We want a small solar-powered rover that drives between our vine rows and films the grapes, so the research group gets pictures of every row each week without someone walking them. We'll build about twenty a year ourselves for our own trials, and we'll be the ones fixing them. A dead wheel drive has to be swappable in the field with hand tools, without opening the electronics.

It has to fit our rows and our van: no more than 1,500 mm long, 900 mm wide and 800 mm high with the camera up, and no more than 18 kg so two of us can lift it. The camera is an ordinary USB webcam on its own folding clip with a 1/4-20 tripod thread, 0.2 kg together, looking ahead over everything else. The ground is grass and dry soil with slopes up to 15 degrees and loose stones up to 40 mm. I'd like at least 0.35 m/s, also uphill, and it must turn itself round at the end of a row. Expect summer heat, dust and the odd shower.

Keep it at 12 V, because that's what our chargers are. It should drive for two hours on level rows with no sun at all, and refill itself from empty in one clear summer day. There must be a stop button that anyone walking beside it can slap (count on 100 N), and it must stop the wheels even if the software has hung. Canes will hit the camera with up to 50 N, and that shouldn't break anything.

The designer's answer:

**What the ground asks of the wheels**

I budget 13.2 kg, but adding up the parts gives about 15 kg, so I use 147 N of weight for the loads. On soil I assume a rolling drag of 0.15 of the weight. Climbing 15° then takes 147 × (sin 15° + 0.15 cos 15°) = 59 N.

A 37 mm, 12 V gearmotor with a 131:1 gearbox gives 0.9 N m continuously at 1.2 A. On a 128 mm wheel that is 0.9 / 0.064 = 14 N. Four wheels would each need 14.8 N on the slope, which is over the rating. Six need 9.9 N each. So there are six driven wheels. At 0.9 N m the motor turns 380°/s, which is 0.42 m/s.

Six wheels on a stiff chassis would hang in the air over every stone. I put the front and middle wheel of each side on a swinging bogie, whose pivot lies midway between their axles. A 40 mm stone under one wheel then lifts the pivot by only 20 mm. Springs would do it too, but they add parts and let the camera rock.

The rear wheel sits on a fixed rocker leg. A full rocker-bogie would also let the two rockers swing against each other. That needs a main bearing and a linkage, and it would wring the panels, which I want to tie to both sides. I bolt both rockers to the body and let the plastic frame twist a little. The price is uneven load on the rear wheels, so I size the legs for one rear wheel carrying the whole rear load.

Steered wheels would need more actuators and joints. I run the two sides at different speeds instead. The wheelbase is 1,224 mm and the track 762 mm, so the wheels scrub hard. With 22 N on each bogie wheel, 30 N on each rear one and a friction of 0.6, turning on the spot takes about 39 N m, or 39 / (6 × 0.381) = 17 N per wheel. That is above the continuous 14 N, and above the 15 N that an average wheel can grip, so it turns only slowly, with its wheels slipping.

**Pipe where it is straight, prints where it turns**

At twenty a year I want stock and printers, with no tooling. The chassis is 40 mm PVC pressure pipe with cemented elbows. Aluminium tube would be stiffer, but it needs welding or clamps at every corner.

With the centre of mass about 390 mm behind the pivot, the rear pair carries 147 × 390 / 973 = 59 N. If one wheel takes it all, the long leg sees 59 × 0.372 = 22 N m at its elbow's mouth. A wall of 1.9 mm has a section modulus of 2,070 mm³, so that is 11 MPa against about 50 for PVC. With the side force of a skid turn the moment rises to about 30 N m, or 14.5 MPa.

The top tubes are also crossed by the bolts to the body frame. There the moment is 59 × 0.572 = 34 N m, so these tubes and the frame's side tubes get a 3 mm wall, which gives 11 MPa before the holes. My estimate at the hole's edge is 28 MPa, still to be tested. A printed core is bonded inside at each bolt, so the M8 bolt clamps solid material. Its square neck sits in a broached hole and can't turn.

At the bogie pivot, a printed fork on the short leg holds the lug of a printed yoke. One M8 rod, 760 mm long, runs through both forks. Each lug turns on two flanged acetal bushes over a steel sleeve. The lug and flanges measure 20 mm in a 20.6 mm slot. The sleeve is as long as the distance between the washer seats, 44 mm, so the nuts clamp steel and the joint stays free.

A plain clevis would let the bogie swing 152° nose up and 57° nose down. On a step that is too high it would rear over, forward or in reverse: on the level at atan(252 / 293) = 41°, and on a 15° slope already at 41 − 15 = 26° from the ground. So the lug has two ears, which lie flat against the roof of the fork's slot at 18° either way. The frame itself pitches up to 4° with a climbing bogie, which makes 22° from the ground. A 40 mm stone needs only asin(40 / 503) = 5°. Forced to its end with 26 N m, an ear presses on the roof with about 26 / 0.0186 = 1,400 N. Over 11 × 18 mm that is 7 MPa, and I estimate 14 MPa where the roof bends between the cheeks.

Side force at the wheels bends the lug over the sleeve. I print the yoke lying on its side, so that this stress runs along the layers (about 35 MPa) and not across them (17 MPa). With a front wheel against a stone on a slope I estimate 25 MPa, which a standing print wouldn't bear. Even lying, hot PETG under repeated loads has less than its 35 MPa, so the lug has to be worked out for both.

Fork and yoke are PETG. The motor holders are ASA, because the motors run at about 70 °C in summer. Keys on the printed parts enter slots in the pipes and set the angles while the epoxy cures. The bought elbows have no keys, so each rocker is cemented on a flat jig.

**Six identical drives**

The gearbox's own bush carries the wheel. Its rated side load has still to be checked against the 59 N of a lone rear wheel, 22 mm out from the gearbox's face. A brass hexagon is locked on the shaft's flat and drives the wheel, and one M4 screw holds the wheel on. Six M3 × 8 screws pass through a 2 mm aluminium plate and the holder's 3.8 mm end wall, and so enter the gearbox by 2.2 mm of the 3 mm allowed.

Unlimited, the motor would stall at 4.3 N m, more than its gears bear. The driver board cuts the current at 3 A, which is 2.5 N m. Climbing a 40 mm stone unaided takes about 25 N × 59 mm = 1.5 N m. The controller is to allow 3 A for 10 s from cold, then fall back to 1.2 A.

Each motor's cable runs along its leg to a plug there; those of the four bogie wheels have a slack loop past the pivot. A drive is changed there, with the electronics box shut.

**Energy under an arch**

On the level each wheel needs 0.24 N m, about 0.46 A. Six motors take 2.8 A, and computer, camera, fan and relays about 1 A. One 7 Ah lead-acid battery at 70% usable lasts 1.3 h. Two last 14 × 0.7 / 3.8 = 2.6 h, so there are two, one on each wing of the aluminium tray, held by folded lips and a strap.

Two flexible 50 W panels give 2 × 2.8 A. Rigid panels would need a frame above the batteries. Flexible ones make their own arch, tied to the pivot rod in front and the long legs behind. But the cells are in series, and the steepest lie at 54°. Under an overhead sun the current falls to about 5.6 × cos 54° = 3.3 A, so a refill takes over 4 h of such sun. One panel would need twice that.

The electronics sit in a stock 300 × 200 mm box between the batteries. A fan blows in through a foam filter, the air leaves through a second filter in the floor, and four 5 mm holes drain the corners. Both filter caps pull off by hand from below. Without a socket, a charger would have to go on the battery terminals, under their covers. So the box has a sealed charging socket in its rear wall, which joins the battery rail through its own 10 A fuse on the driver board. The camera's clip is screwed to the lid and looks out above the gap between the panels.

A stop button on the tray would sit 66 mm inside the top tube's outer face, so a hand would have to reach in over the tube, and a single one would miss whoever walks on the other side. So each top tube carries a printed pod, bonded astride it, whose button stands out 24 mm past the tube. A slap of 100 N from above has an arm of 44 mm there. That is 4.4 N m, or 0.2 MPa in the bond and 0.7 MPa in the tube. The two buttons are wired in series. Either one cuts the supply of the gate drivers and drops six relays that short the motors, with no software between.

**Building it**

The body frame is cemented flat. Each rocker is built with its bogie hung in the fork, and the first is bolted on. The rod goes in with its inner nuts, then the second rocker. The pods with their stop buttons are bonded on the top tubes. Tray, box, boards and batteries follow, then cables, lid and panels. For service, the camera and the releasable rear ties come off, the panel plugs are parted, and the panels swing forward off the lid.

**Against the brief**

- Size: met. 1,352 mm long (of 1,500), 798 mm wide over the wheel screws (of 900), under 690 mm high with the clip upright (of 800).
- Mass: about 15 kg by estimate, inside 18 but over my own budget. To be weighed.
- Speed and slope: to be tested. The drives give 0.42 m/s at rated torque, and 15° takes 9.9 of their 14 N per wheel, but the soil's drag and grip are assumed.
- 40 mm stones: to be tested. The torque suffices for a wheel with its even share of the weight, but alone it would need a friction of 59 / 24 = 2.5; a rear wheel that carries the whole rear load would need 59 N × 59 mm = 3.5 N m. So the others have to push, and their grip for that on a slope has to be worked out. On a step that is too high, the ears stop the bogie at 18°, before it can rear over.
- Turning round: to be tested. On the spot it is slow and overloads the drives, so wide turns are better. I still have to ask how much room your row ends leave, and work out whether the overload guard lets such a turn finish.
- Two hours without sun: 2.6 h calculated, without the current of the brakes that it still needs, to be tested.
- Refill in a day: missed when the sun passes from front to rear, otherwise to be tested. Once the sun stands more than about 36° off the vertical toward front or rear, one end of the arch lies in shade and limits the whole panel. So 3.3 A at noon fades to nothing in 36 / 15 = 2.4 h either way, which makes about 8 Ah of the 14. A panel's 32 half cells make only one 18 V string, so each panel must be laminated to order from smaller cells, in 18 V strings of like slope, in parallel, and their yield worked out.
- 12 V, camera mount: met. Batteries and motors are 12 V; the clip's 1/4-20 thread holds it to the lid, and the lens looks out 24 mm above the panels. Your chargers get the charging socket's plug on their leads, if they suit lead-acid and give at most 10 A, which you have yet to tell me.
- Twenty a year: not shown. It takes no tooling, but the printing hours and a maker for 40 special panels are open.
- Drive swap: met for motor, coupling and wheel, by one plug and nine screws, with any tie below the plug cut and renewed; the holder is bonded to its leg and stays.
- Stop: to be tested. There is a button on each side, outside the tubes, and both are independent of software by their wiring. The stresses at 100 N are low by calculation, but the pods hang on their epoxy. Whether the wheels stay stopped on a slope depends on the missing brakes.
- Cane on the camera: the clip's friction hinges should fold, after which it is aimed again. To be tested. They fold only fore and aft, until the camera meets a panel, so the stresses there and from a side blow must be calculated first.
- Heat, dust, showers: to be tested. The motor shafts have no seals; each needs one, not yet in the model. The 28 MPa at the bolt holes must be compared with the strength of sun-hot PVC.

There is no brake beyond gear friction and shorted motors, so it must not be parked on a steep slope. It needs brakes that springs close when power or stop circuit drops, to hold 147 × sin 15° = 38 N; how many wheels that takes has to be worked out, and all the brakes together may draw 14 × 0.7 / 2 − 3.8 = 1.1 A at most, or the two hours without sun are lost. The controller's program is still to be written, and reverse, the current limit and the overload guard need a bench test on the first board. The model below still has the one-string panels, and it doesn't yet have the brakes.

design.py (build123d, millimetres) builds the pieces and their assembly, and ends with product, the parts list, where each made piece names the folder of its shop programs. Its other words: bodies: what moves as one, the first standing still; joins: how the copies of a body hold; joints: a tree, each at 0 in the pose drawn; holds_by: the pair that keeps a setting, or hand, or load; lifted: off the floor for this move; flexible: thin and springy; stops: copies that meet at the end of a range; rolls: how it runs on the floor; cables: drawn only; order: each copy with the way it comes from, and how far; show: about six seconds of the product at work; along: threaded on before the wire is fixed; yearly: how many are made in a year; spec: the ratings, loads, sizes and flows of such a product; drives: what moves each axis; tools: tool points with their payload. Part 1 of 3:

FILE: design.py
"""Solar vineyard rover: six driven wheels on two pipe rockers and two swinging bogies, under two arched solar panels.

x runs across to the rover's left, y rearward, z up. Sizes on the body count from the middle of the pivot rod, along the top tubes.
"""
import math

from build123d import *


# Pipe and its solvent-weld fittings (EN ISO 1452, d 40, PN 10)
PIPE_D, PIPE_WALL = 40, 1.9
BOLTED_WALL = 3  # top and side tubes are PN 16, as the rocker bolts cross them where they bend most; their bore is 33 to 34.2
PIPE_BORE = PIPE_D - 2 * PIPE_WALL
ELBOW_D, ELBOW_BEND, ELBOW_SOCKET, ELBOW_PLAY, ELBOW_RIM_R = 49, 25, 26, 0.1, 2
ELBOW_90_STOP = 22  # the standard allows 20 to 23.5 from the pipe's stop to the other axis
SOCKET_D, SPIGOT_D = 40.5, 35  # what is printed to go over and into the pipe, whose bore is 35.4 to 36.4, with room for epoxy
CRUSH_D, CRUSH_W = 36, 1.2  # four ribs centre a spigot, and a narrow bore shaves them
SLOT_W, SLOT_L, KEY_W, KEY_L, KEY_R = 4, 5, 3.8, 4.5, 17  # slots in the legs' ends, and the printed keys that clock them
LEAD_IN = 0.8
M3_CLEAR, M4_CLEAR = 3.4, 4.5

# Rockers and bogies
ROCKER_X = 335
LEG_LEAN = 45
SHORT_LEG, TOP_TUBE, LONG_LEG, BOGIE_LEG = 159, 415, 528, 310
BOLT_AT, BOLT_D, BOLT_L, BOLT_HOLE = (-62.5, 43.5), 8, 100, 8.5  # from the top tube's middle
NECK_HOLE, NECK_HOLE_R, NECK_POCKET, NECK_DEEP = 8.3, 0.3, 8.6, 5.5  # a square hole in the pipe and a pocket in its core hold the square neck of a DIN 603 M8 bolt
CORE_D, CORE_CRUSH_D, CORE_L, CORE_BORE, CORE_WEB, CORE_WALL = 32.6, 33.8, 20, 8.3, 16, 3

# Bogie pivot
NOSE_UP, NOSE_DOWN = 18, 18  # the bogie swings until an ear of its yoke's lug lies flat against the roof of the fork's slot
CLIMB = 8
FORK_D, FORK_TOP, FORK_FLOOR, FORK_ROOF, FORK_SLOT = 54, 76, 46, 32, 20.6
FORK_SEAT_D, FORK_SEAT_X, FORK_TIP_R = 24, 22, 25
FORK_CONE = 11  # under the pipe's end
LUG_R, LUG_W = 24, 18
LUG_EAR = (12.5, 23.5)  # where each ear bears on the roof, from the rod's middle
YOKE_W, YOKE_CROSS, YOKE_FLOOR, YOKE_SCOOP, YOKE_BOTTOM, YOKE_NOTCH = 53, 41, 22, 46, 89, 12
YOKE_SHOULDER, YOKE_CORNER, YOKE_NOSE_R = 29, 93, 19
SLEEVE_D, SLEEVE_PLAY, SLEEVE_BORE, SLEEVE_CHAMFER = 12, 0.14, 8.2, 0.4  # pressing the bushes in takes half the play
BUSH_D, BUSH_GRIP, BUSH_L, BUSH_FLANGE_D, BUSH_FLANGE, BUSH_CHAMFER = 16, 0.09, 8, 22, 1, 0.5
ROD_D, ROD_L, ROD_LEFT, JAM_NUT_X = 8, 760, 36, 37
HEAVY_WASHER, THIN_NUT_H = (8.4, 23, 4), 4  # DIN 6340 and ISO 4035, M8

# Gearmotor, 37 mm: z counts outward from the gearbox face, and the shaft sits off centre
GEARBOX_D, GEARBOX_L, CAN_D, CAN_L, CAP_D, CAP_L = 36.8, 26.5, 34.5, 30, 35, 14
SHAFT_OFFSET, BOSS_D, BOSS_L, SHAFT_D, SHAFT_L, FLAT_L, FLAT_AT = 7, 12, 6.5, 6, 15.5, 12, 2.4
MOTOR_PCD, MOTOR_HOLES, MOTOR_THREAD = 31, 6, 3  # screws that go deeper than 3 touch the gears
CAP_WALL, WINDOW_W, WINDOW_L = 1.5, 9, 7  # the leads' way out of the encoder's cap

# Motor holder: z runs up the leg from the wheel's axis
HOLDER_L, HOLDER_R, HOLDER_END, HOLDER_BORE = 56, 24, 3.8, 37.2  # end wall and bore
HOLDER_FLAT, HOLDER_FLAT_W, HOLDER_NECK, HOLDER_BLEND = 22, 26, 24, 6
BOSS_HOLE = BOSS_D + 0.4
SPIGOT_L = 28
MOTOR_PLATE_D, MOTOR_PLATE_T, MOTOR_SCREW_L = 40, 2, 8  # the screws, at 0.5 N m, enter the gearbox by 2.2, and by 2.85 at the worst of all tolerances
MOTOR_X = HOLDER_L / 2 - HOLDER_END

# Wheel and coupling
WHEEL_D, WHEEL_W, WHEEL_X = 128, 26, 33
TREAD_BLOCKS, TREAD_DEPTH, TREAD_GAP, TREAD_BACK = 20, 4, 4.5, 2.5
LARGE_HOLE_D, LARGE_HOLE_R, SMALL_HOLE_D, SMALL_HOLE_R = 32, 35, 18, 42
DIMPLE_D, DIMPLE_R, DIMPLE_DEEP = 2.5, 23, 1.5
WHEEL_CHAMFER, WHEEL_EDGE_R = 1, 2.5
WHEEL_TURNS = (30, 10, 25, 0, 20, 40)
HEX_AF, HEX_LAND, HEX_PLAY = 12, 11.6, 0.3  # 12 mm wheel hexagon
COUPLING_L, COUPLING_BORE_L, COUPLING_PILOT, COUPLING_TAP_DRILL, SHAFT_LEAD_IN = 23, 14.5, 5.8, 3.3, 0.3
SET_SCREW_Z, SET_SCREW_D, SET_SCREW_L = (4.5, 10.5), 3, 4
PENNY_D, PENNY_T = 20, 1  # two under each wheel screw

# What follows from the pipes
LEAN = math.radians(LEG_LEAN)
ELBOW_45_STOP = ELBOW_BEND * math.tan(LEAN / 2)
SHORT_REACH = FORK_FLOOR + SHORT_LEG + ELBOW_45_STOP
LONG_REACH = ELBOW_45_STOP + LONG_LEG + HOLDER_NECK
BOGIE_REACH = YOKE_FLOOR + BOGIE_LEG + HOLDER_NECK
FRONT_ELBOW_Y, TOP_Z = SHORT_REACH * math.sin(LEAN), SHORT_REACH * math.cos(LEAN)
REAR_ELBOW_Y = FRONT_ELBOW_Y + TOP_TUBE + 2 * ELBOW_45_STOP
REAR_Y, REAR_Z = REAR_ELBOW_Y + LONG_REACH * math.sin(LEAN), TOP_Z - LONG_REACH * math.cos(LEAN)
BOGIE_HALF, BOGIE_DROP = BOGIE_REACH * math.sin(LEAN), YOKE_CROSS + BOGIE_REACH * math.cos(LEAN)
PIVOT_Z = BOGIE_DROP + WHEEL_D / 2
PITCH = math.degrees(math.asin(BOGIE_DROP / math.hypot(REAR_Y, REAR_Z)) + math.atan2(REAR_Z, REAR_Y))  # nose up, with all six wheels on level ground

FRAME_Y = (FRONT_ELBOW_Y + REAR_ELBOW_Y) / 2
FRAME_GAP, SIDE_TUBE = 45, 251
BOLT_Y = [FRAME_Y + y for y in BOLT_AT]
FRAME_X, FRAME_HALF = ROCKER_X - FRAME_GAP, SIDE_TUBE / 2 + ELBOW_90_STOP
CROSS_TUBE = 2 * (FRAME_X - ELBOW_90_STOP)
SADDLE_L, SADDLE_H = 24, 22
TRAY_SLEEVE_D, TRAY_SLEEVE_HOLE, TRAY_SLEEVE_HEAD_D, TRAY_SLEEVE_HEAD = 11, 11.3, 18, 3
TRAY_SLEEVE_REACH = 17.9  # its end lies against the pipe's bore

# Tray
TRAY_T, TRAY_BEND_R, TRAY_HALF_X, TRAY_HALF_Y, TRAY_CORNER = 2, 2, 235, 158, 8
WING_RELIEF, RELIEF_R, LIP_H, LIP_PLAY, INNER_LIP_W = 4, 1.5, 14, 0.5, 40
TRAY_BOLT_X, TRAY_BOLT_HOLE, TRAY_SLOT_L = 160, 5.5, 9.5  # the slots take up the elbows' tolerance
TRAY_WINDOWS, TRAY_WINDOW_L = ((0, 100), (-155, 130), (155, 130)), 180  # middle and width of each
WING_WINDOW_X = 286
TIE_SLOT_W, TIE_SLOT_L = 3, 6
TRAY_Z = TOP_Z + PIPE_D / 2
DECK_Z = TRAY_Z + TRAY_T

# Batteries: 12 V 7 Ah, the standard 151 x 65 x 94 block with 6.3 mm tabs
BATTERY_L, BATTERY_W, BATTERY_H, BATTERY_LID = 151, 65, 94, 13
BATTERY_X, BATTERY_SHIFT = 271, 16
TAB_X, TAB_Y, TAB_H, TAB_L, TAB_W, TAB_T = 22.5, 56, 5, 8, 6.3, 0.8  # plus is the tab at -x, on both batteries
RECEPTACLE_W, RECEPTACLE_L, RECEPTACLE_H = 9, 22, 4.6  # insulated, IEC 61210
COVER_FRONT, COVER_KNEE, COVER_H, COVER_TAIL = -34, 58, 9, 3.5  # over the terminals; from the middle of the battery's top
COVER_LIP_T, COVER_LIP_H, COVER_PLAY = 1.5, 3, 0.3
POCKET_W, POCKET_H, CHANNEL_Y, CHANNEL_W, CHANNEL_H = 12, 7.3, 17, 18, 5.5  # in the cover, for receptacles and leads
STRAP_W, STRAP_T = 20, 1.2
PAD_W, PAD_L, PAD_T, PAD_R = 60, 60, 10, 5
MAT_W, MAT_L, MAT_T = 60, 130, 1
FUSE_X, FUSE_Y, FUSE_W, FUSE_L, FUSE_H, FUSE_EAR, FUSE_EAR_T = 228, 118, 12, 30, 26, 6, 3  # each battery's fuse holder, from its screw

# Housing: a stock moulded box with its lid and seal; z counts from its underside
BOX_W, BOX_L, BOX_H, BOX_R, BOX_WALL, BOX_RIM, RIM_H = 300, 200, 60, 12, 2.5, 5, 3  # its draft is left off
RIB_X, RIB_R, RIB_PROUD = (44, 101), 4, 2.5
ARCH_X, ARCH_W, ARCH_H, ARCH_RIB_W, ARCH_RIB_T = 73, 32, 36, 2.5, 1.2
BOX_SCREWS = [(x, y) for x in (-70, 70) for y in (-50, 50)]
GASKET_T, GASKET_GAP, GASKET_INSET = 3, 2, 1
LID_T, LID_SKIRT, LID_SKIRT_T, LID_PLAY, LID_EDGE_R = 3, 4.5, 2, 0.5, 2
LID_BOSS_D, LID_BOSS_H, LID_THREAD = 11, 10, 8
LID_SCREWS = [(x, end * (BOX_L / 2 - BOX_WALL - LID_BOSS_D / 2)) for x in (-138, -46, 46, 138) for end in (-1, 1)]
GLAND_Y, GLAND_Z, GLAND_D, GLAND_BORE = (-42, -4, 32, -76), 35, 20, 13  # motors, battery, panel and stop button; M20 x 1.5
PANEL_GLAND_D, PANEL_GLAND_BORE, GLAND_RIM = 16, 9, 2  # M16 x 1.5 for the last two; hexagons and washers stand out by the rim
SWITCH_X, SWITCH_Z, SWITCH_D = 28, 36, 6
USB_X, USB_INSIDE, USB_OUTSIDE = -14, 14, 30  # the camera's sealed socket, level with the glands
CHARGE_X, CHARGE_CAP = 80, 16  # the charging socket in the same wall, and how far its cap stands out
MOTOR_SEAL_D, BATTERY_SEAL_D, PANEL_SEAL_D = 13.8, 14.2, 10  # the glands' inserts, unsqueezed
FLAT_SEAL_T, FLAT_SEAL_GAP = 1, 0.8  # sealing washers under all that passes the housing's walls, free and fitted
FAN_X, FAN_Z, FAN_W, FAN_T, FAN_R, FAN_PITCH = -72, 26, 40, 10, 3, 32  # the standard 40 mm frame; it blows in through the rear wall
FAN_SCREW_L, OUTLET_SCREW_L, FAN_SCREW_SINK = 25, 16, 4
VENT_Y = -40  # the air leaves through the floor
PORT_W, PORT_H, PORT_R, PORT_BORE, GUARD_T, PORT_KEY_W = 44, 11, 3, 36, 2, 4  # inlet and outlet each have a filter's seat on the outside
FILTER_T, FILTER_FITTED = 5, 3.5
FILTER_CAP_WALL, FILTER_CAP_PLAY, FILTER_CAP_LIFT, FILTER_CAP_GRIP = 1.5, 0.3, 2.5, 2
LOUVRES, LOUVRE_PITCH, LOUVRE_GAP, LOUVRE_T = 7, 5, 3.2, 4  # they slope at 45 deg
ARM_W, ARM_SLIT, BARB, BARB_Z = 12, 1, 0.6, 5  # the cap's two catches, and where they bear; it pulls off with about 40 N
DRAIN_D, DRAIN_X, DRAIN_Y = 5, 143.5, 86  # one in each corner of the floor, over the tray's windows, so that one is lowest on any slope
POST_D, POST_H, COMPUTER_POST_H = 7, 9, 15  # of the carrier under the boards; the computer's plug lies over the driver board
CARRIER_T, CARRIER_RAIL, CARRIER_BAR, BOARD_PILOT, COMPUTER_PILOT = 3, 10, 16, 2.3, 1.7
LID_Z = BOX_H + GASKET_GAP
SHELF_Z, COMPUTER_Z = BOX_WALL + POST_H, BOX_WALL + COMPUTER_POST_H

# Emergency stops: one on each top tube, ahead of the battery
BUTTON_D, BUTTON_SHOULDER, BUTTON_DEEP = 16, 24, 28
POD_Y, POD_Z, POD_FACE, POD_GRIP = -108, 38, 25, 14  # from the top tube's middle; the button stands on the face, outside the tube
POD_D, POD_L, POD_WALL = 34, 48, 3  # its bore takes a 19 mm deep socket for the nut

# Boards in the housing
BOARD_W, BOARD_L, BOARD_T, BOARD_R, BOARD_Y = 240, 104, 1.6, 3, -33
BOARD_HOLES, BOARD_HOLE_D = [(x, y) for x in (-115.5, 0, 115.5) for y in (-47.5, 47.5)], 3.2
MOTOR_PLUG_X, MOTOR_PLUG_Y = 103, (-39.5, -16.5, 6.5)
BATTERY_PLUG, CHARGER_PLUG, SWITCH_PLUG, CHARGE_PLUG = (80, 31), (56, 44), (30, 44), (96, 44)  # the last is the charging socket's
STOP_PLUGS = {1: (16, 11), -1: (16, 44)}  # left, right
COMPUTER_PLUG, FAN_PLUG, USB_PLUG = (-60, 45), (-71, 46), (0, 12)
COMPUTER_AT, COMPUTER_W, COMPUTER_L = (-60, 52), 85, 56
COMPUTER_HOLES = [(x, y) for x in (-39, 19) for y in (-24.5, 24.5)]  # the Raspberry Pi's 58 x 49 pattern
USB_C_X, USB_C_W, USB_C_H, USB_C_DEEP, USB_C_SHELL, USB_C_PROUD = -31.3, 8.3, 2.5, 6.5, 0.3, 1  # its supply socket, USB Type-C of IEC 62680-1-3, on the front edge
ANGLE_PLUG_W, ANGLE_PLUG_T, ANGLE_PLUG_H, ANGLE_PLUG_GRIP = 12, 10, 14, 0.04
PROCESSOR_AT, PROCESSOR_H, SINK_W, SINK_H, SINK_FINS = (-12, 3), 2.4, 22, 10, 7
CHARGER_AT, CHARGER_W, CHARGER_L, CHARGER_H = (80, 54), 70, 58, 12
TERMINAL_X, TERMINAL_PITCH = -27, 6  # the charge controller's six: panel, battery, load
CHARGER_HOLES = [(x, y) for x in (-31, 31) for y in (-22, 22)]

# Webcam and its folding clip, which counts from the middle of the lid's top
CAMERA_W, CAMERA_H, CAMERA_DEEP, CAMERA_Y, CAMERA_SEAM, CAMERA_LAMP_X = 98, 26, 28, 2, 6, 22  # y from the clip's upper hinge
CLIP_W, CLIP_R, CLIP_ARM, CLIP_LEAN, CLIP_HEEL_Y, CLIP_PLAY = 32, 4, 70, 45, 35, 0.5
KNUCKLE_W, KNUCKLE_PLAY, KNUCKLE_DEEP, CLIP_PIN_D = 18, 0.1, 6.5, 3
CLIP_FOOT, CLIP_FOOT_T, CLIP_SCREW_Y = (-48, -13), 8, -30  # from the heel
CLIP_HEAD_BACK, CLIP_HEAD_FRONT, CLIP_HEAD_T = 8, -9, 2.5
CLIP_LIP_L, CLIP_LIP_T, CLIP_LIP_LEAN, CLIP_LIP_R = 17, 3, 32, 6
CAMERA_SEAT = CLIP_R + CLIP_PLAY + CLIP_HEAD_T
TILT_UP, TILT_DOWN, FOLD_UP, FOLD_DOWN = 41, 64, 87, 13  # each hinge turns until the camera meets the panels
TRIPOD_D, TRIPOD_PITCH, TRIPOD_DEEP, TRIPOD_SCREW_L, TRIPOD_CLEAR = 6.35, 1.27, 7, 9.5, 6.8  # the 1/4-20 UNC tripod socket of ISO 1222, in camera and foot
PEG_L, PEG_GRIP = 6, 0.04  # the clip's peg, which the camera is pushed on

# Solar panels: the arch is three arcs (radius, length) from the front edge
PANEL_X, PANEL_W, PANEL_T, PANEL_SLOPE = 167, 275, 2, 54.5
PANEL_ARCS = ((1200, 292), (300, 388), (1000, 352))
PANEL_CORNER = 3
PANEL_L = sum(length for _, length in PANEL_ARCS)
CELL, CELL_GAP, CELL_ROWS, CELL_CORNER, CELL_T, CELL_START = 123, 2, 8, 11, 0.3, 7
RIBBON_X, RIBBON_W, RIBBON_T = 31, 1.6, 0.15
EYELET_X, EYELET_S, EYELET_D, EYELET_HOLE, EYELET_BORE, EYELET_RIM = 127, 9, 13, 8, 7, 0.6
ROD_UNDER = 3  # how far behind the front edge the rod lies
JUNCTION_W, JUNCTION_L, JUNCTION_H, JUNCTION_S, JUNCTION_END = 88, 17, 12, 17, 22

# Cables and ties
MOTOR_CABLE_D, BATTERY_LEAD_D, PANEL_LEAD_D, STOP_LEAD_D, CAMERA_CABLE_D, TIE_W, TIE_T = 5.1, 3.5, 4.6, 2.2, 3.5, 3.6, 1.2  # the motor cable is 6 x 0.25 mm2
TIE_STUB, REAR_TAIL, LINK_TAIL = 12, 55, 40  # the ties that are opened again keep their tails
MOTOR_LEAD_D, MOTOR_LEAD_PITCH = 1.4, 1.5
MOTOR_LEADS = [(x * MOTOR_LEAD_PITCH, y * MOTOR_LEAD_PITCH) for x in (-0.5, 0.5) for y in (-1, 0, 1)]  # a motor's own six, bundled
MOTOR_WAYS, BATTERY_WAY, STOP_WAY = ((-2.9, -1.7), (0, 3.3), (2.9, -1.7)), 2.4, 1.7  # where the cables lie in their glands
TIES_UP = ((205,), (105, 205), (78, 172, 470))  # on the front, middle and rear leg, from its axle
PLUG_D, PLUG_L, PLUGS_UP = 14, 48, (158, 155, 125)  # each motor's plug, on its leg
MC4_D, MC4_L, MC4_NOSE_D, MC4_NOSE_L = 18, 44, 9, 18  # a cable plug of the MC4 kind
BRANCH_X, BRANCH_Y, BRANCH_L, BRANCH_PITCH, BRANCH_YOKE = 205, 136, 66, 20, 16  # a Y-branch on each end of the tray joins like poles of both panels
TIE_CABLE, PLUG_OFF = (PIPE_D + MOTOR_CABLE_D) / 2, (PIPE_D + PLUG_D) / 2

# Standard fasteners: across flats, height, height with the nylon ring
NUTS = {3: (5.5, 2.4, 4), 4: (7, 3.2, 5), 5: (8, 4.7, 6.2), 8: (13, 6.8, 9.2)}
WASHERS = {5: (5.3, 10, 1), 8: (8.4, 16, 1.6)}

ON_FLOOR = (Align.CENTER, Align.CENTER, Align.MIN)
HANGING = (Align.CENTER, Align.CENTER, Align.MAX)


def polar(radius, degrees):
    return radius * math.cos(math.radians(degrees)), radius * math.sin(math.radians(degrees))


def arch(s, lift=0):
    """Place (y, z) and slope of a panel's underside at s from its front edge, lifted along the normal."""
    slope = PANEL_SLOPE
    at = Vector(polar(ROD_D / 2 + EYELET_RIM, slope + 90)) - Vector(polar(ROD_UNDER, slope))
    for radius, length in PANEL_ARCS:
        run = min(s, length)
        turned = slope - math.degrees(run / radius)
        at += Vector(polar(radius, turned + 90)) - Vector(polar(radius, slope + 90))
        slope, s = turned, s - run
    at += Vector(polar(lift, slope + 90))
    return at.X, at.Y, slope


def on_arch(s, x=0, lift=0):
    """A frame on the arch: x across, y along it, z outward."""
    y, z, slope = arch(s, lift)
    return Pos(x, y, z) * Rot(slope, 0, 0)


def arch_band(start, end, low, high):
    """The side view of one layer of the panel."""
    joints = [sum(length for _, length in PANEL_ARCS[:k]) for k in range(1, len(PANEL_ARCS))]
    stations = [start, *joints, end]
    with BuildSketch() as band:
        with BuildLine():
            for a, b in zip(stations, stations[1:]):
                for lift in (low, high):
                    ThreePointArc(arch(a, lift)[:2], arch((a + b) / 2, lift)[:2], arch(b, lift)[:2])
            for s in (start, end):
                Line(arch(s, low)[:2], arch(s, high)[:2])
        make_face()
    return band.sketch


def loop(circles, thickness):
    """A band pulled tight round circles (x, y, radius), given anticlockwise."""
    pairs = list(zip(circles, circles[1:] + circles[:1]))
    normals = [math.degrees(math.atan2(b[1] - a[1], b[0] - a[0]) - math.acos((a[2] - b[2]) / math.dist(a[:2], b[:2]))) for a, b in pairs]
    with BuildSketch() as band:
        for grow, mode in ((thickness, Mode.ADD), (0, Mode.SUBTRACT)):
            with BuildLine():
                for k, (a, b) in enumerate(pairs):
                    CenterArc(a[:2], a[2] + grow, normals[k - 1], (normals[k] - normals[k - 1]) % 360)
                    Line(*(Vector(c[:2]) + Vector(polar(c[2] + grow, normals[k])) for c in (a, b)))
            make_face(mode=mode)
    return band.sketch


# ---------------------------------------------------------------- pipework
def pipe(length, thickness=PIPE_WALL):
    with BuildPart() as part:
        with BuildSketch():
            Circle(PIPE_D / 2)
            Circle(PIPE_D / 2 - thickness, mode=Mode.SUBTRACT)
        extrude(amount=length)
    return part.part


def slotted_pipe(length, slots):
    """Each slot is (z of its end, -1 or 1 for its wall). In the rover +x is outboard."""
    with BuildPart() as part:
        add(pipe(length))
        with Locations(*[(wall * PIPE_D / 2, 0, z) for z, wall in slots]):
            Box(PIPE_D / 2, SLOT_W, 2 * SLOT_L, mode=Mode.SUBTRACT)
    return part.part


HOLDER_SLOT = [(0, 1)]
SHORT_LEG_SLOTS, BOGIE_LEG_SLOTS = [(0, 1), (0, -1)], [*HOLDER_SLOT, (BOGIE_LEG, 1), (BOGIE_LEG, -1)]


def make_short_leg():
    return slotted_pipe(SHORT_LEG, SHORT_LEG_SLOTS)


def make_long_leg():
    return slotted_pipe(LONG_LEG, HOLDER_SLOT)


def make_bogie_leg():
    return slotted_pipe(BOGIE_LEG, BOGIE_LEG_SLOTS)


TOP_TUBE_HOLES = [TOP_TUBE / 2 + y for y in BOLT_AT]
SIDE_TUBE_HOLES = [SIDE_TUBE / 2 + y for y in BOLT_AT]
CROSS_TUBE_HOLES = [CROSS_TUBE / 2 + x for x in (-TRAY_BOLT_X, TRAY_BOLT_X)]


def drilled_pipe(length, thickness, holes, d, wide=None):
    """Bolt holes along x, which may be opened to wide in the wall at +x."""
    with BuildPart() as part:
        add(pipe(length, thickness))
        with Locations(*[(0, 0, z) for z in holes]):
            Cylinder(d / 2, 2 * PIPE_D, rotation=(0, 90, 0), mode=Mode.SUBTRACT)
            if wide:
                Cylinder(wide / 2, PIPE_D, rotation=(0, 90, 0), align=ON_FLOOR, mode=Mode.SUBTRACT)
    return part.part


def make_top_tube():
    with BuildPart() as part:
        add(drilled_pipe(TOP_TUBE, BOLTED_WALL, TOP_TUBE_HOLES, BOLT_HOLE))
        with BuildSketch(Plane.YZ):  # the outer wall holds the bolts' square necks
            with Locations(*[(0, z) for z in TOP_TUBE_HOLES]):
                RectangleRounded(NECK_HOLE, NECK_HOLE, NECK_HOLE_R)
        extrude(amount=PIPE_D, mode=Mode.SUBTRACT)
    return part.part


def make_side_tube():
    return drilled_pipe(SIDE_TUBE, BOLTED_WALL, SIDE_TUBE_HOLES, BOLT_HOLE)


def make_cross_tube():
    return drilled_pipe(CROSS_TUBE, PIPE_WALL, CROSS_TUBE_HOLES, TRAY_BOLT_HOLE, TRAY_SLEEVE_HOLE)


def make_elbow(angle, stop):
    """The pipes' axes meet at the origin, stop beyond their ends: one comes up from -z, the other leaves toward +y."""
    straight = ELBOW_BEND * math.tan(math.radians(angle / 2))
    with BuildPart() as part:
        with BuildSketch(Plane.XY.offset(-straight)):
            Circle(ELBOW_D / 2)
            Circle(PIPE_BORE / 2, mode=Mode.SUBTRACT)
        revolve(axis=Axis((0, ELBOW_BEND, -straight), (-1, 0, 0)), revolution_arc=angle)
        for turn in (180, -angle):
            with Locations(Rot(turn, 0, 0) * Pos(0, 0, stop + ELBOW_SOCKET)):
                Cylinder(ELBOW_D / 2, stop + ELBOW_SOCKET - straight, align=HANGING)
                CounterSinkHole((PIPE_D + ELBOW_PLAY) / 2, PIPE_D / 2 + LEAD_IN, ELBOW_SOCKET, 90)
        mouths = part.faces().filter_by(GeomType.PLANE).sort_by(lambda face: face.center().length)[-2:]
        fillet([edge for mouth in mouths for edge in mouth.outer_wire().edges()], ELBOW_RIM_R)
    return part.part


def make_tube_core():
    """Bonded into a top or side tube at each rocker bolt, which runs along x: it keeps the pipe round at its holes, and the bolt clamps solid material."""
    root, half = CORE_D / 2 - 0.5, CORE_L / 2
    with BuildPart() as part:
        Cylinder(CORE_D / 2, CORE_L)
        chamfer(part.edges().filter_by(GeomType.CIRCLE), LEAD_IN)
        with BuildSketch(*[Plane.XZ.rotated((0, 0, 45 + 90 * k)) for k in range(4)]):  # crush ribs centre it; epoxy is injected through the pipe's holes
            Polygon((root, 1 - half), (CORE_CRUSH_D / 2, 4 - half), (CORE_CRUSH_D / 2, half - 4), (root, half - 1), align=None)
        extrude(amount=CRUSH_W / 2, both=True)
        with BuildSketch():  # a forked rod sets and turns it by these openings
            Circle(CORE_D / 2 - CORE_WALL)
            Rectangle(CORE_D, CORE_WEB, mode=Mode.SUBTRACT)
        extrude(amount=half, both=True, mode=Mode.SUBTRACT)
        with Locations(*[Rot(0, turn, 0) * Pos(0, 0, PIPE_D / 2) for turn in (90, -90)]):  # alike at both ends, so that it goes in either way round
            Box(NECK_POCKET, NECK_POCKET, NECK_DEEP, align=HANGING, mode=Mode.SUBTRACT)
            Hole(CORE_BORE / 2, PIPE_D / 2)
        with BuildSketch(Plane.YZ):  # the bore's roof is pointed, to print unsupported
            Polygon((0, 0), polar(CORE_BORE / 2, 45), (0, CORE_BORE / math.sqrt(2)), polar(CORE_BORE / 2, 135), align=None)
        extrude(amount=PIPE_D / 2, both=True, mode=Mode.SUBTRACT)
    return part.part


def make_saddle():
    """Fills the gap between top tube and frame round each bolt."""
    with BuildPart() as part:
        with BuildSketch():
            Rectangle(FRAME_GAP / 2, SADDLE_H)
            with Locations((-FRAME_GAP / 2, 0), (FRAME_GAP / 2, 0)):
                Circle(PIPE_D / 2, mode=Mode.SUBTRACT)
        extrude(amount=SADDLE_L / 2, both=True)
        Cylinder(BOLT_HOLE / 2, FRAME_GAP, rotation=(0, 90, 0), mode=Mode.SUBTRACT)
    return part.part


def make_tray_sleeve():
    """Goes up through a cross tube, which runs along x, until its head lies on the pipe; the tray's bolt then can't crush the pipe."""
    with BuildPart() as part:
        Cylinder(TRAY_SLEEVE_D / 2, PIPE_D)
        with BuildSketch(Plane.YZ):
            Circle(TRAY_SLEEVE_REACH)
            Rectangle(PIPE_D, PIPE_D, align=(Align.CENTER, Align.MAX))
        extrude(amount=PIPE_D, both=True, mode=Mode.INTERSECT)
        chamfer(part.faces().sort_by(Axis.Z)[-1].edges(), 0.5)
        with BuildPart():
            with Locations((0, 0, -PIPE_D / 2 - TRAY_SLEEVE_HEAD)):
                Cylinder(TRAY_SLEEVE_HEAD_D / 2, PIPE_D / 2, align=ON_FLOOR)
            Cylinder(PIPE_D / 2, PIPE_D, rotation=(0, 90, 0), mode=Mode.SUBTRACT)
        Cylinder(TRAY_BOLT_HOLE / 2, 2 * PIPE_D, mode=Mode.SUBTRACT)
    return part.part


# ---------------------------------------------------------------- bogie pivot
def socket_keys():
    """Two keys on the floor of a socket that opens toward +z; they slope, so that an upright socket prints unsupported."""
    wall = SOCKET_D / 2
    with BuildPart() as part:
        with BuildSketch(Plane.XZ):
            Polygon((KEY_R, -KEY_L), (wall + 1, -KEY_L), (wall + 1, KEY_L), (wall, KEY_L), (KEY_R, 0), align=None)
            mirror(about=Plane.YZ)
        extrude(amount=KEY_W / 2, both=True)
    return part.part


def make_fork():
    """The rod runs along x, the short leg up z."""
    r, socket = FORK_D / 2, SOCKET_D / 2
    with BuildPart() as part:
        with BuildSketch(Plane.XZ):  # a round body with the pipe's socket, whose roof is a cone that prints unsupported
            Polygon((0, -r - 1), (r, -r - 1), (r, FORK_TOP - 1.5), (r - 1.5, FORK_TOP), (socket + LEAD_IN, FORK_TOP), (socket, FORK_TOP - LEAD_IN),
                    (socket, FORK_FLOOR + socket - PIPE_D / 2), (PIPE_D / 2 - FORK_CONE, FORK_FLOOR - FORK_CONE), (0, FORK_FLOOR - FORK_CONE), align=None)
        revolve(axis=Axis.Z)
        with Locations((0, 0, FORK_FLOOR)):
            add(socket_keys())
        with BuildSketch(Plane.YZ):  # the cheeks end in a half round about the rod
            Rectangle(2 * FORK_D, FORK_D, align=(Align.CENTER, Align.MAX))
            Circle(FORK_TIP_R, mode=Mode.SUBTRACT)
        extrude(amount=FORK_D, both=True, mode=Mode.SUBTRACT)
        with Locations((0, 0, FORK_ROOF)):
            Box(FORK_SLOT, 2 * FORK_D, 2 * FORK_D, align=HANGING, mode=Mode.SUBTRACT)
        with BuildSketch(Plane.YZ.offset(FORK_SEAT_X), Plane.ZY.offset(FORK_SEAT_X)):  # seats for the washers
            Circle(FORK_SEAT_D / 2)
        extrude(amount=r, mode=Mode.SUBTRACT)
        Cylinder(SLEEVE_D / 2, FORK_D, rotation=(0, 90, 0), mode=Mode.SUBTRACT)
    return part.part


def make_yoke():
    """The bogie's Y-piece: the rod runs along x, and two sockets point down at a right angle."""
    with BuildPart() as part:
        with BuildSketch(Plane.YZ) as side:
            top = -math.sqrt(YOKE_SCOOP ** 2 - YOKE_SHOULDER ** 2)
            Polygon((-YOKE_CORNER, -YOKE_BOTTOM), (YOKE_CORNER, -YOKE_BOTTOM), (YOKE_SHOULDER, top), (-YOKE_SHOULDER, top), align=None)
            fillet(side.vertices().group_by(Axis.Y)[0], YOKE_NOSE_R)
            Circle(YOKE_SCOOP, mode=Mode.SUBTRACT)
            with Locations((0, -YOKE_BOTTOM)):
                Circle(YOKE_NOTCH, mode=Mode.SUBTRACT)
        extrude(amount=YOKE_W / 2, both=True)
        chamfer([edge for face in part.faces().filter_by(Axis.X) for edge in face.edges()], 1)
        with BuildSketch(Plane.YZ):  # lug
            Circle(LUG_R)
            Rectangle(2 * LUG_R, YOKE_SCOOP + 2, align=(Align.CENTER, Align.MAX))
        extrude(amount=LUG_W / 2, both=True)
        fillet(part.edges().filter_by(Axis.X).filter_by_position(Axis.Y, -LUG_R - 1, LUG_R + 1).filter_by_position(Axis.Z, -YOKE_SCOOP, -LUG_R), 2)  # the lug's root
        with BuildSketch(Plane.YZ):  # the lug's ears, each square to the fork at its end of the swing
            for nose, swing in ((1, NOSE_UP), (-1, NOSE_DOWN)):
                with Locations(Rot(0, 0, nose * swing - LEG_LEAN - PITCH) * Pos(-nose * sum(LUG_EAR) / 2, 0)):
                    Rectangle(LUG_EAR[1] - LUG_EAR[0], FORK_ROOF, align=(Align.CENTER, Align.MIN))
        extrude(amount=LUG_W / 2, both=True)
        for lean in (-LEG_LEAN, LEG_LEAN):
            floor = Pos(0, 0, -YOKE_CROSS) * Rot(lean, 0, 0) * Pos(0, 0, -YOKE_FLOOR)
            with Locations(floor):
                Cylinder(SOCKET_D / 2, YOKE_BOTTOM, align=HANGING, mode=Mode.SUBTRACT)
            chamfer(part.edges(Select.NEW), LEAD_IN)
            with Locations(floor * Rot(180, 0, 0)):
                add(socket_keys())
        Cylinder(BUSH_D / 2, YOKE_W, rotation=(0, 90, 0), mode=Mode.SUBTRACT)
    return part.part


def make_sleeve():
    with BuildPart() as part:
        Cylinder((SLEEVE_D - SLEEVE_PLAY) / 2, 2 * FORK_SEAT_X, align=ON_FLOOR)
        chamfer(part.edges().filter_by(GeomType.CIRCLE), SLEEVE_CHAMFER)
        Cylinder(SLEEVE_BORE / 2, 2 * FORK_SEAT_X, align=ON_FLOOR, mode=Mode.SUBTRACT)
    return part.part


def make_bush():
    """The flange, below z = 0, is the thrust washer."""
    with BuildPart() as part:
        Cylinder((BUSH_D + BUSH_GRIP) / 2, BUSH_L, align=ON_FLOOR)
        chamfer(part.edges().sort_by(Axis.Z)[-1], BUSH_CHAMFER)
        Cylinder(BUSH_FLANGE_D / 2, BUSH_FLANGE, align=HANGING)
        Cylinder(SLEEVE_D / 2, 3 * BUSH_L, mode=Mode.SUBTRACT)
    return part.part


# ---------------------------------------------------------------- wheel drive
MOTOR_SCREWS = [Vector(SHAFT_OFFSET, 0) + Vector(polar(MOTOR_PCD / 2, 30 + k * 360 / MOTOR_HOLES)) for k in range(MOTOR_HOLES)]
AXLE = Rot(0, 90, 0)  # turns a piece's z outward along the axle, and its x down the leg


def gearbox_holes():
    """For the 37 mm gearbox's face: its boss and six M3 screws."""
    with BuildSketch() as holes:
        Circle(BOSS_HOLE / 2)
        with Locations(*MOTOR_SCREWS):
            Circle(M3_CLEAR / 2)
    return holes.sketch


def make_holder():
    """The axle runs along x, the leg up z."""
    face = Plane(AXLE)
    with BuildPart() as part:
        with BuildSketch(Plane.YZ):  # barrel round the motor, with a flat foot
            with Locations((0, -SHAFT_OFFSET)):
                with BuildLine(mode=Mode.PRIVATE) as outline:
                    ThreePointArc((-HOLDER_R, 0), (0, HOLDER_R), (HOLDER_R, 0))
                    TangentArc((HOLDER_R, 0), (HOLDER_FLAT_W / 2, -HOLDER_FLAT), tangent=(0, -1))
                    TangentArc((-HOLDER_R, 0), (-HOLDER_FLAT_W / 2, -HOLDER_FLAT), tangent=(0, -1))
                    Line((-HOLDER_FLAT_W / 2, -HOLDER_FLAT), (HOLDER_FLAT_W / 2, -HOLDER_FLAT))
                add(Face(Wire(outline.edges())))
        extrude(amount=HOLDER_L / 2, both=True)
        chamfer([edge for end in part.faces().filter_by(Axis.X) for edge in end.edges()], 1.5)
        with BuildSketch(Plane.XZ):  # the neck flares from the pipe into the barrel
            with BuildLine():
                Polyline((HOLDER_R - 0.5, -SHAFT_OFFSET), (0, -SHAFT_OFFSET), (0, HOLDER_NECK), (PIPE_D / 2, HOLDER_NECK))
                Spline((PIPE_D / 2, HOLDER_NECK), (HOLDER_R - 1.5, HOLDER_NECK - 13), (HOLDER_R - 0.5, -SHAFT_OFFSET), tangents=((0.1, -1), (0, -1)))
            make_face()
        revolve(axis=Axis.Z)
        fillet(part.edges(Select.NEW), HOLDER_BLEND)
        with Locations((0, 0, HOLDER_NECK)):  # spigot, glued into the pipe
            Cylinder(SPIGOT_D / 2, SPIGOT_L, align=ON_FLOOR)
        chamfer(part.edges().sort_by(Axis.Z)[-1], LEAD_IN)
        root, top = SPIGOT_D / 2 - 0.5, HOLDER_NECK + SPIGOT_L
        with BuildSketch(*[Plane.XZ.rotated((0, 0, 45 + 90 * k)) for k in range(4)]):  # crush ribs
            Polygon((root, HOLDER_NECK), (CRUSH_D / 2, HOLDER_NECK), (CRUSH_D / 2, top - 5), (root, top - 1), align=None)
        extrude(amount=CRUSH_W / 2, both=True)
        with BuildSketch(Plane.XY.offset(HOLDER_NECK)):  # key, behind the wheel
            Rectangle(PIPE_D / 2, KEY_W, align=(Align.MIN, Align.CENTER))
            Circle(PIPE_D / 2 - 0.2, mode=Mode.INTERSECT)
        extrude(amount=KEY_L)
        with BuildSketch(face.offset(MOTOR_X)):
            with Locations((SHAFT_OFFSET, 0)):
                Circle(HOLDER_BORE / 2)
        extrude(amount=-HOLDER_L, mode=Mode.SUBTRACT)
        chamfer(part.faces().sort_by(Axis.X)[0].inner_wires()[0].edges(), 0.5)
        with BuildSketch(face):
            add(gearbox_holes())
        extrude(amount=HOLDER_L, mode=Mode.SUBTRACT)
    return part.part


def make_motor_plate():
    """Lies under the heads of a motor's six screws, and spreads their force over the holder's end wall."""
    with BuildPart() as part:
        with BuildSketch():
            with Locations((SHAFT_OFFSET, 0)):
                Circle(MOTOR_PLATE_D / 2)
            add(gearbox_holes(), mode=Mode.SUBTRACT)
        extrude(amount=MOTOR_PLATE_T)
    return part.part


def make_motor():
    with BuildPart() as part:
        with Locations((SHAFT_OFFSET, 0, 0)):
            Cylinder(GEARBOX_D / 2, GEARBOX_L, align=HANGING)
            Cylinder(CAN_D / 2, GEARBOX_L + CAN_L, align=HANGING)
        Cylinder(BOSS_D / 2, BOSS_L, align=ON_FLOOR)
        chamfer(part.edges().sort_by(Axis.Z)[-1], 1)
        with Locations((0, 0, -BOSS_L)):
            Cylinder(SHAFT_D / 2 + 0.01, 2 * BOSS_L, align=ON_FLOOR, mode=Mode.SUBTRACT)
        with Locations(*MOTOR_SCREWS):
            Cylinder(1.5, MOTOR_THREAD, align=HANGING, mode=Mode.SUBTRACT)
    return part.part


def make_motor_shaft():
    with BuildPart() as part:
        with Locations((0, 0, -BOSS_L)):
            Cylinder(SHAFT_D / 2 - 0.015, 2 * BOSS_L + SHAFT_L, align=ON_FLOOR)
        chamfer(part.edges().sort_by(Axis.Z)[-1], 0.3)
        with Locations((0, FLAT_AT, BOSS_L + SHAFT_L - FLAT_L)):
            Box(SHAFT_D, SHAFT_D, SHAFT_L, align=(Align.CENTER, Align.MIN, Align.MIN), mode=Mode.SUBTRACT)
    return part.part


def make_encoder_cap():
    with BuildPart() as part:
        with Locations((SHAFT_OFFSET, 0, -GEARBOX_L - CAN_L)):
            Cylinder(CAP_D / 2, CAP_L, align=HANGING)
        fillet(part.edges().sort_by(Axis.Z)[0], 1.5)
        with Locations((SHAFT_OFFSET, 0, -GEARBOX_L - CAN_L)):  # room for the magnet disc and Hall board, and the leads' way out
            Cylinder(CAP_D / 2 - CAP_WALL, CAP_L - CAP_WALL, align=HANGING, mode=Mode.SUBTRACT)
            Box(CAP_D, WINDOW_W, WINDOW_L, align=(Align.MAX, Align.CENTER, Align.MAX), mode=Mode.SUBTRACT)
    return part.part


def make_encoder_seal():
    """Sealant that fills the cap's window round the six leads."""
    with BuildPart() as part:
        with BuildSketch(Plane.XY.offset(-GEARBOX_L - CAN_L)):
            with Locations((SHAFT_OFFSET, 0)):
                Circle(CAP_D / 2 + 0.5)
                Circle(CAP_D / 2 - CAP_WALL, mode=Mode.SUBTRACT)
                Rectangle(CAP_D, WINDOW_W, align=(Align.MAX, Align.CENTER), mode=Mode.INTERSECT)
        extrude(amount=-WINDOW_L)
        with BuildSketch(Plane.YZ):
            with Locations(*[(y, z - GEARBOX_L - CAN_L - WINDOW_L / 2) for z, y in MOTOR_LEADS]):
                Circle(MOTOR_LEAD_D / 2)
        extrude(amount=-CAP_D, mode=Mode.SUBTRACT)
    return part.part


def make_encoder():
    """Hall sensor board and magnet disc on the motor's tail."""
    with BuildPart() as part:
        with Locations((SHAFT_OFFSET, 0, -GEARBOX_L - CAN_L)):
            Cylinder(15, 1.6, align=HANGING)
            Cylinder(2, 6, align=HANGING)
            with Locations((0, 0, -4)):
                Cylinder(9, 4, align=HANGING)
    return part.part


def make_coupling():
    seat, pilot = SHAFT_D / 2, COUPLING_PILOT / 2
    with BuildPart() as part:
        with BuildSketch():
            RegularPolygon(HEX_AF / 2, 6, major_radius=False)
        extrude(amount=COUPLING_L)
        with BuildSketch(Plane.XZ):  # the reamed seat of the shaft, M4 for the wheel screw, and the corners' lead-ins
            Polygon((0, 0), (seat + SHAFT_LEAD_IN, 0), (seat, SHAFT_LEAD_IN), (seat, COUPLING_BORE_L - 0.5), (pilot, COUPLING_BORE_L - 0.5), (pilot, COUPLING_BORE_L),
                    (2, COUPLING_BORE_L + (pilot - 2) / math.tan(math.radians(59))), (2, COUPLING_L), (0, COUPLING_L), align=None)
            rise = (HEX_AF - HEX_LAND / 2) * math.tan(math.radians(30))
            Polygon((HEX_LAND / 2, 0), (HEX_AF, 0), (HEX_AF, rise), align=None)
            Polygon((HEX_LAND / 2, COUPLING_L), (HEX_AF, COUPLING_L - rise), (HEX_AF, COUPLING_L), align=None)
        revolve(axis=Axis.Z, mode=Mode.SUBTRACT)
        with BuildSketch(Plane.XZ):
            with Locations(*[(0, z) for z in SET_SCREW_Z]):
                Circle(SET_SCREW_D / 2)
        extrude(amount=-HEX_AF, mode=Mode.SUBTRACT)
    return part.part

def make_wheel():
    """z = 0 is the inner face."""
    with BuildPart() as part:
        with BuildSketch():
            Circle(WHEEL_D / 2 - TREAD_DEPTH)
            with PolarLocations(LARGE_HOLE_R, 4):
                Circle(LARGE_HOLE_D / 2, mode=Mode.SUBTRACT)
            with PolarLocations(SMALL_HOLE_R, 4, start_angle=45):
                Circle(SMALL_HOLE_D / 2, mode=Mode.SUBTRACT)
        extrude(amount=WHEEL_W)
        fillet(part.faces().sort_by(Axis.Z)[-1].outer_wire().edges(), WHEEL_EDGE_R)
        chamfer([edge for mouth in part.faces().sort_by(Axis.Z)[-1].inner_wires() for edge in mouth.edges()], WHEEL_CHAMFER)
        with BuildPart() as tread:  # the blocks stand back from the outer face
            Cylinder(WHEEL_D / 2, WHEEL_W - TREAD_BACK, align=ON_FLOOR)
            chamfer(tread.edges().filter_by(GeomType.CIRCLE), WHEEL_CHAMFER)
            with BuildSketch():
                Circle(WHEEL_D / 2 - TREAD_DEPTH)
                with PolarLocations(WHEEL_D / 2, TREAD_BLOCKS):
                    Rectangle(3 * TREAD_DEPTH, TREAD_GAP)
            extrude(amount=WHEEL_W, mode=Mode.SUBTRACT)
        with Locations((0, 0, WHEEL_W)):
            Hole(M4_CLEAR / 2)
            with PolarLocations(DIMPLE_R, 4, start_angle=45):
                Hole(DIMPLE_D / 2, DIMPLE_DEEP)
        with BuildSketch():  # the hexagon carries the torque, and the slot shuts the set screws in
            RegularPolygon((HEX_AF + HEX_PLAY) / 2, 6, major_radius=False)
            Rectangle(SET_SCREW_D + 0.8, FLAT_AT + SET_SCREW_L + 0.5, align=(Align.CENTER, Align.MIN))
        extrude(amount=COUPLING_L, mode=Mode.SUBTRACT)
        chamfer(part.faces().sort_by(Axis.Z)[0].inner_wires().sort_by(SortBy.LENGTH)[0].edges(), 0.4)
    return part.part


def make_motor_plug():
    """Both halves, mated."""
    with BuildPart() as part:
        Cylinder(PLUG_D / 2, PLUG_L)
        chamfer(part.edges().filter_by(GeomType.CIRCLE), 2)
        Torus(PLUG_D / 2, 0.4, mode=Mode.SUBTRACT)
    return part.part


# ---------------------------------------------------------------- tray, batteries, housing
LIP_X, LIP_Y = BATTERY_W / 2 + LIP_PLAY, BATTERY_L / 2 + LIP_PLAY  # from a battery's middle to the lips round it
WING_X, WING_FLAT, INNER_LIP_X = BATTERY_X + LIP_X - TRAY_BEND_R, LIP_Y - TRAY_BEND_R, BATTERY_X - LIP_X - TRAY_BEND_R - TRAY_T  # where their bends start
END_LIP_X, WING_ROOT = (TRAY_HALF_X + WING_RELIEF, WING_X - WING_RELIEF), WING_FLAT - WING_RELIEF
LIPS = [((side * x, BATTERY_SHIFT + side * y), turn + 90 - 90 * side, width) for side in (1, -1) for x, y, turn, width in (  # the middle of each bend's start, the way its lip points when flat, its width
    (INNER_LIP_X, 0, 0, INNER_LIP_W), (WING_X, 0, 0, 2 * WING_ROOT), *[(sum(END_LIP_X) / 2, end * WING_FLAT, 90 * end, END_LIP_X[1] - END_LIP_X[0]) for end in (1, -1)])]
TRAY_BOLTS = [(x, y) for x in (-TRAY_BOLT_X, TRAY_BOLT_X) for y in (-FRAME_HALF, FRAME_HALF)]
FUSE_SCREWS = [(x, FUSE_Y) for x in (FUSE_X, -FUSE_X)]
TIE_SLOTS = [(side * BRANCH_X + way * ((BRANCH_PITCH + MC4_D) / 2 + 1), BRANCH_Y) for side in (1, -1) for way in (1, -1)]


def tray_outline(lip=0):
    """Corners (x, y, radius), anticlockwise; the blank is longer by lip at each bend."""
    inner, outer = END_LIP_X
    wing = [(WING_X + lip, WING_ROOT, 0), (outer, WING_ROOT, RELIEF_R), (outer, WING_FLAT + lip, 0), (inner, WING_FLAT + lip, 0), (inner, WING_ROOT, RELIEF_R), (TRAY_HALF_X, WING_ROOT, RELIEF_R)]
    return [corner for sx, sy in ((1, 1), (-1, 1), (-1, -1), (1, -1))
            for corner in [*[(sx * x, BATTERY_SHIFT + sy * y, r) for x, y, r in wing], (sx * TRAY_HALF_X, sy * TRAY_HALF_Y, TRAY_CORNER)][::sx * sy]]


def wing_window(side, lip=0):
    """The opening from which the inner lip is folded, likewise."""
    x, y = INNER_LIP_X - WING_RELIEF / 2, INNER_LIP_W / 2
    half = [(WING_WINDOW_X, y + WING_RELIEF, TRAY_CORNER), (x, y + WING_RELIEF, RELIEF_R), (x, y, RELIEF_R), (INNER_LIP_X + lip, y, 0)]
    return [(side * x, BATTERY_SHIFT + side * end * y, r) for end in (1, -1) for x, y, r in half[::end]]


def rounded_polygon(corners):
    with BuildSketch() as shape:
        Polygon(*[(x, y) for x, y, _ in corners], align=None)
        for x, y, r in corners:
            if r:
                fillet(shape.vertices().sort_by_distance((x, y, 0))[0], r)
    return shape.sketch


def folded_lip(width):
    """Its bend starts at x = 0."""
    outside = TRAY_BEND_R + TRAY_T
    with BuildPart() as part:
        with BuildSketch(Plane.XZ):
            with Locations((0, outside)):
                Circle(outside)
                Circle(TRAY_BEND_R, mode=Mode.SUBTRACT)
                Rectangle(outside, outside, align=(Align.MIN, Align.MAX), mode=Mode.INTERSECT)
            with Locations((TRAY_BEND_R, outside)):
                Rectangle(TRAY_T, LIP_H - outside, align=(Align.MIN, Align.MIN))
        extrude(amount=width / 2, both=True)
    return part.part


def make_tray():
    """A deck on the frame, with a wing for each battery whose four lips hold it all round."""
    with BuildPart() as part:
        with BuildSketch():
            add(rounded_polygon(tray_outline()))
            for side in (1, -1):
                add(rounded_polygon(wing_window(side)), mode=Mode.SUBTRACT)
            for x, w in TRAY_WINDOWS:
                with Locations((x, 0)):
                    RectangleRounded(w, TRAY_WINDOW_L, TRAY_CORNER, mode=Mode.SUBTRACT)
            for places, w, length in ((TRAY_BOLTS, TRAY_BOLT_HOLE, TRAY_SLOT_L), (TIE_SLOTS, TIE_SLOT_W, TIE_SLOT_L)):
                with Locations(*places):
                    SlotOverall(length, w, rotation=90, mode=Mode.SUBTRACT)
            with Locations(*BOX_SCREWS, *FUSE_SCREWS):
                Circle(M4_CLEAR / 2, mode=Mode.SUBTRACT)
        extrude(amount=TRAY_T)
        for at, turn, width in LIPS:
            add(Pos(at) * Rot(0, 0, turn) * folded_lip(width))
    return part.part


def make_battery():
    with BuildPart() as part:
        Box(BATTERY_W - 1, BATTERY_L - 1, BATTERY_H, align=ON_FLOOR)
        fillet(part.edges(), 2)
        with BuildSketch(Plane.XY.offset(BATTERY_H)):  # welded lid
            RectangleRounded(BATTERY_W, BATTERY_L, 2)
        extrude(amount=-BATTERY_LID)
        with Locations(*[(x, TAB_Y, BATTERY_H) for x in (-TAB_X, TAB_X)]):
            Box(TAB_W, TAB_T, TAB_H, align=(Align.CENTER, Align.MAX, Align.MIN))
            with Locations((0, 0, TAB_H)):
                Box(TAB_W, TAB_L, TAB_T, align=(Align.CENTER, Align.MAX, Align.MAX))
    return part.part


def make_receptacle():
    """Its mouth is y = 0, and the lead leaves toward -y."""
    with BuildPart() as part:
        with BuildSketch(Plane.XZ):
            RectangleRounded(RECEPTACLE_W, RECEPTACLE_H, 1.5)
        extrude(amount=RECEPTACLE_L)
        Box(TAB_W, TAB_L, TAB_T, align=(Align.CENTER, Align.MAX, Align.CENTER), mode=Mode.SUBTRACT)
    return part.part


COVER_END = BATTERY_L / 2 + COVER_PLAY + COVER_LIP_T


def make_terminal_cover():
    """Lies on a battery's top, which is z = 0, and keeps panel and tools off the terminals. Lips locate it, and the strap runs in its groove."""
    with BuildPart() as part:
        with BuildSketch(Plane.YZ):
            Polygon((COVER_FRONT, -COVER_LIP_H), (COVER_END, -COVER_LIP_H), (COVER_END, COVER_TAIL), (COVER_KNEE, COVER_H), (COVER_FRONT, COVER_H), align=None)
        extrude(amount=BATTERY_W / 2 + COVER_PLAY + COVER_LIP_T, both=True)
        chamfer([edge for face in part.faces().filter_by(Axis.X) for edge in face.edges() if edge.center().Z > COVER_TAIL], 1)
        Box(BATTERY_W + 2 * COVER_PLAY, BATTERY_L + 2 * COVER_PLAY, COVER_LIP_H, align=HANGING, mode=Mode.SUBTRACT)
        chamfer(part.edges().group_by(Axis.Z)[0].filter_by(lambda edge: abs(edge.center().X) < BATTERY_W / 2 + 1 and COVER_FRONT < edge.center().Y < COVER_END), 0.5)
        with Locations(*[(x, TAB_Y + 1, 0) for x in (-TAB_X, TAB_X)]):
            Box(POCKET_W, TAB_Y + 1 - CHANNEL_Y, POCKET_H, align=(Align.CENTER, Align.MAX, Align.MIN), mode=Mode.SUBTRACT)
        with Locations((0, CHANNEL_Y, -COVER_LIP_H)):
            Box(2 * BATTERY_W, CHANNEL_W, CHANNEL_H + COVER_LIP_H, align=ON_FLOOR, mode=Mode.SUBTRACT)
        with Locations((0, 0, COVER_H)):
            Box(STRAP_W + 1, 2 * BATTERY_L, STRAP_T, align=HANGING, mode=Mode.SUBTRACT)
    return part.part


def make_strap():
    """Hook-and-loop webbing round wing, battery and terminal cover."""
    r, top = TRAY_BEND_R + TRAY_T, TRAY_T + MAT_T + BATTERY_H
    lip, groove = LIP_Y + TRAY_T, top + COVER_H - STRAP_T
    knee = COVER_KNEE + STRAP_T * (COVER_END - COVER_KNEE) / (COVER_H - COVER_TAIL)
    corners = [(lip, LIP_H), (COVER_END, top + COVER_TAIL), (knee, groove), (COVER_FRONT, groove), (-BATTERY_L / 2, top), (-lip, LIP_H)]
    with BuildPart() as part:
        with BuildSketch(Plane.YZ):
            add(loop([(lip - r, r, r), *[(y - math.copysign(0.1, y), z - 0.1, 0.1) for y, z in corners], (r - lip, r, r)], STRAP_T))
        extrude(amount=STRAP_W / 2, both=True)
    return part.part


def make_pad():
    with BuildPart() as part:
        with BuildSketch():
            RectangleRounded(PAD_W, PAD_L, PAD_R)
        extrude(amount=PAD_T)
    return part.part


def make_mat():
    """Beds a strapped battery."""
    with BuildPart() as part:
        with BuildSketch():
            RectangleRounded(MAT_W, MAT_L, PAD_R)
        extrude(amount=MAT_T)
    return part.part


def make_fuse_holder():
    """A capped holder for a mini blade fuse; the origin is under its ear's hole."""
    with BuildPart() as part:
        with Locations((0, -FUSE_EAR - FUSE_L / 2, 0)):
            Box(FUSE_W, FUSE_L, FUSE_H, align=ON_FLOOR)
        fillet(part.edges().group_by(Axis.Z)[-1], 2)
        Box(FUSE_W, 2 * FUSE_EAR, FUSE_EAR_T, align=ON_FLOOR)
        Hole(M4_CLEAR / 2)
    return part.part


BOARD_POSTS = [(x, BOARD_Y + y) for x, y in BOARD_HOLES]
COMPUTER_POSTS = [(COMPUTER_AT[0] + x, COMPUTER_AT[1] + y) for x, y in COMPUTER_HOLES]
CHARGER_POSTS = [(CHARGER_AT[0] + x, CHARGER_AT[1] + y) for x, y in CHARGER_HOLES]
FAN_Y = BOX_L / 2 - BOX_WALL - FAN_T  # its inner face
FAN_SCREWS = [(way * FAN_PITCH / 2, way * FAN_PITCH / 2) for way in (-1, 1)]
PORTS = [Pos(FAN_X, BOX_L / 2, FAN_Z) * Rot(-90, 0, 0), Pos(0, VENT_Y) * Rot(0, 180, 0)]  # inlet and outlet: z points out of the housing, y down or rearward
GLAND_HOLES = [(side, y, d) for side in (1, -1) for y, d in zip(GLAND_Y, (GLAND_D, GLAND_D, PANEL_GLAND_D))] + [(side, GLAND_Y[3], PANEL_GLAND_D) for side in (1, -1)]


def make_filter_seat():
    """Screwed to the wall z = 0, with a groove in each side for the cap's barbs, and a key that turns its louvres toward +y."""
    side, deep = PORT_W / 2, BARB + 0.2
    with BuildPart() as part:
        with BuildSketch():
            RectangleRounded(PORT_W, PORT_W, PORT_R)
        extrude(amount=PORT_H)
        chamfer(part.edges().group_by(Axis.Z)[-1], 0.5)
        with BuildSketch(Plane.XZ):
            Polygon((side - deep, FILTER_CAP_LIFT - 1), (side, FILTER_CAP_LIFT - 1), (side, BARB_Z), (side - deep, BARB_Z - deep), align=None)
            mirror(about=Plane.YZ)
        extrude(amount=ARM_W / 2 + ARM_SLIT, both=True, mode=Mode.SUBTRACT)
        with Locations((0, side, 0)):
            Box(PORT_KEY_W, 2 * (FILTER_CAP_PLAY + FILTER_CAP_WALL), PORT_H / 2, align=ON_FLOOR)
        Cylinder(PORT_BORE / 2, PORT_H - GUARD_T, align=ON_FLOOR, mode=Mode.SUBTRACT)
        with BuildSketch(Plane.XY.offset(PORT_H)):  # a cross of bars keeps the filter out of the bore, and off the fan
            Circle(PORT_BORE / 2)
            with PolarLocations(0, 2, angular_range=180):
                Rectangle(PORT_W, GUARD_T, mode=Mode.SUBTRACT)
        extrude(amount=-GUARD_T, mode=Mode.SUBTRACT)
        with Locations(*[(x, y, PORT_H) for x, y in FAN_SCREWS]):
            CounterBoreHole(M3_CLEAR / 2, 3.25, FAN_SCREW_SINK, PORT_H)
    return part.part
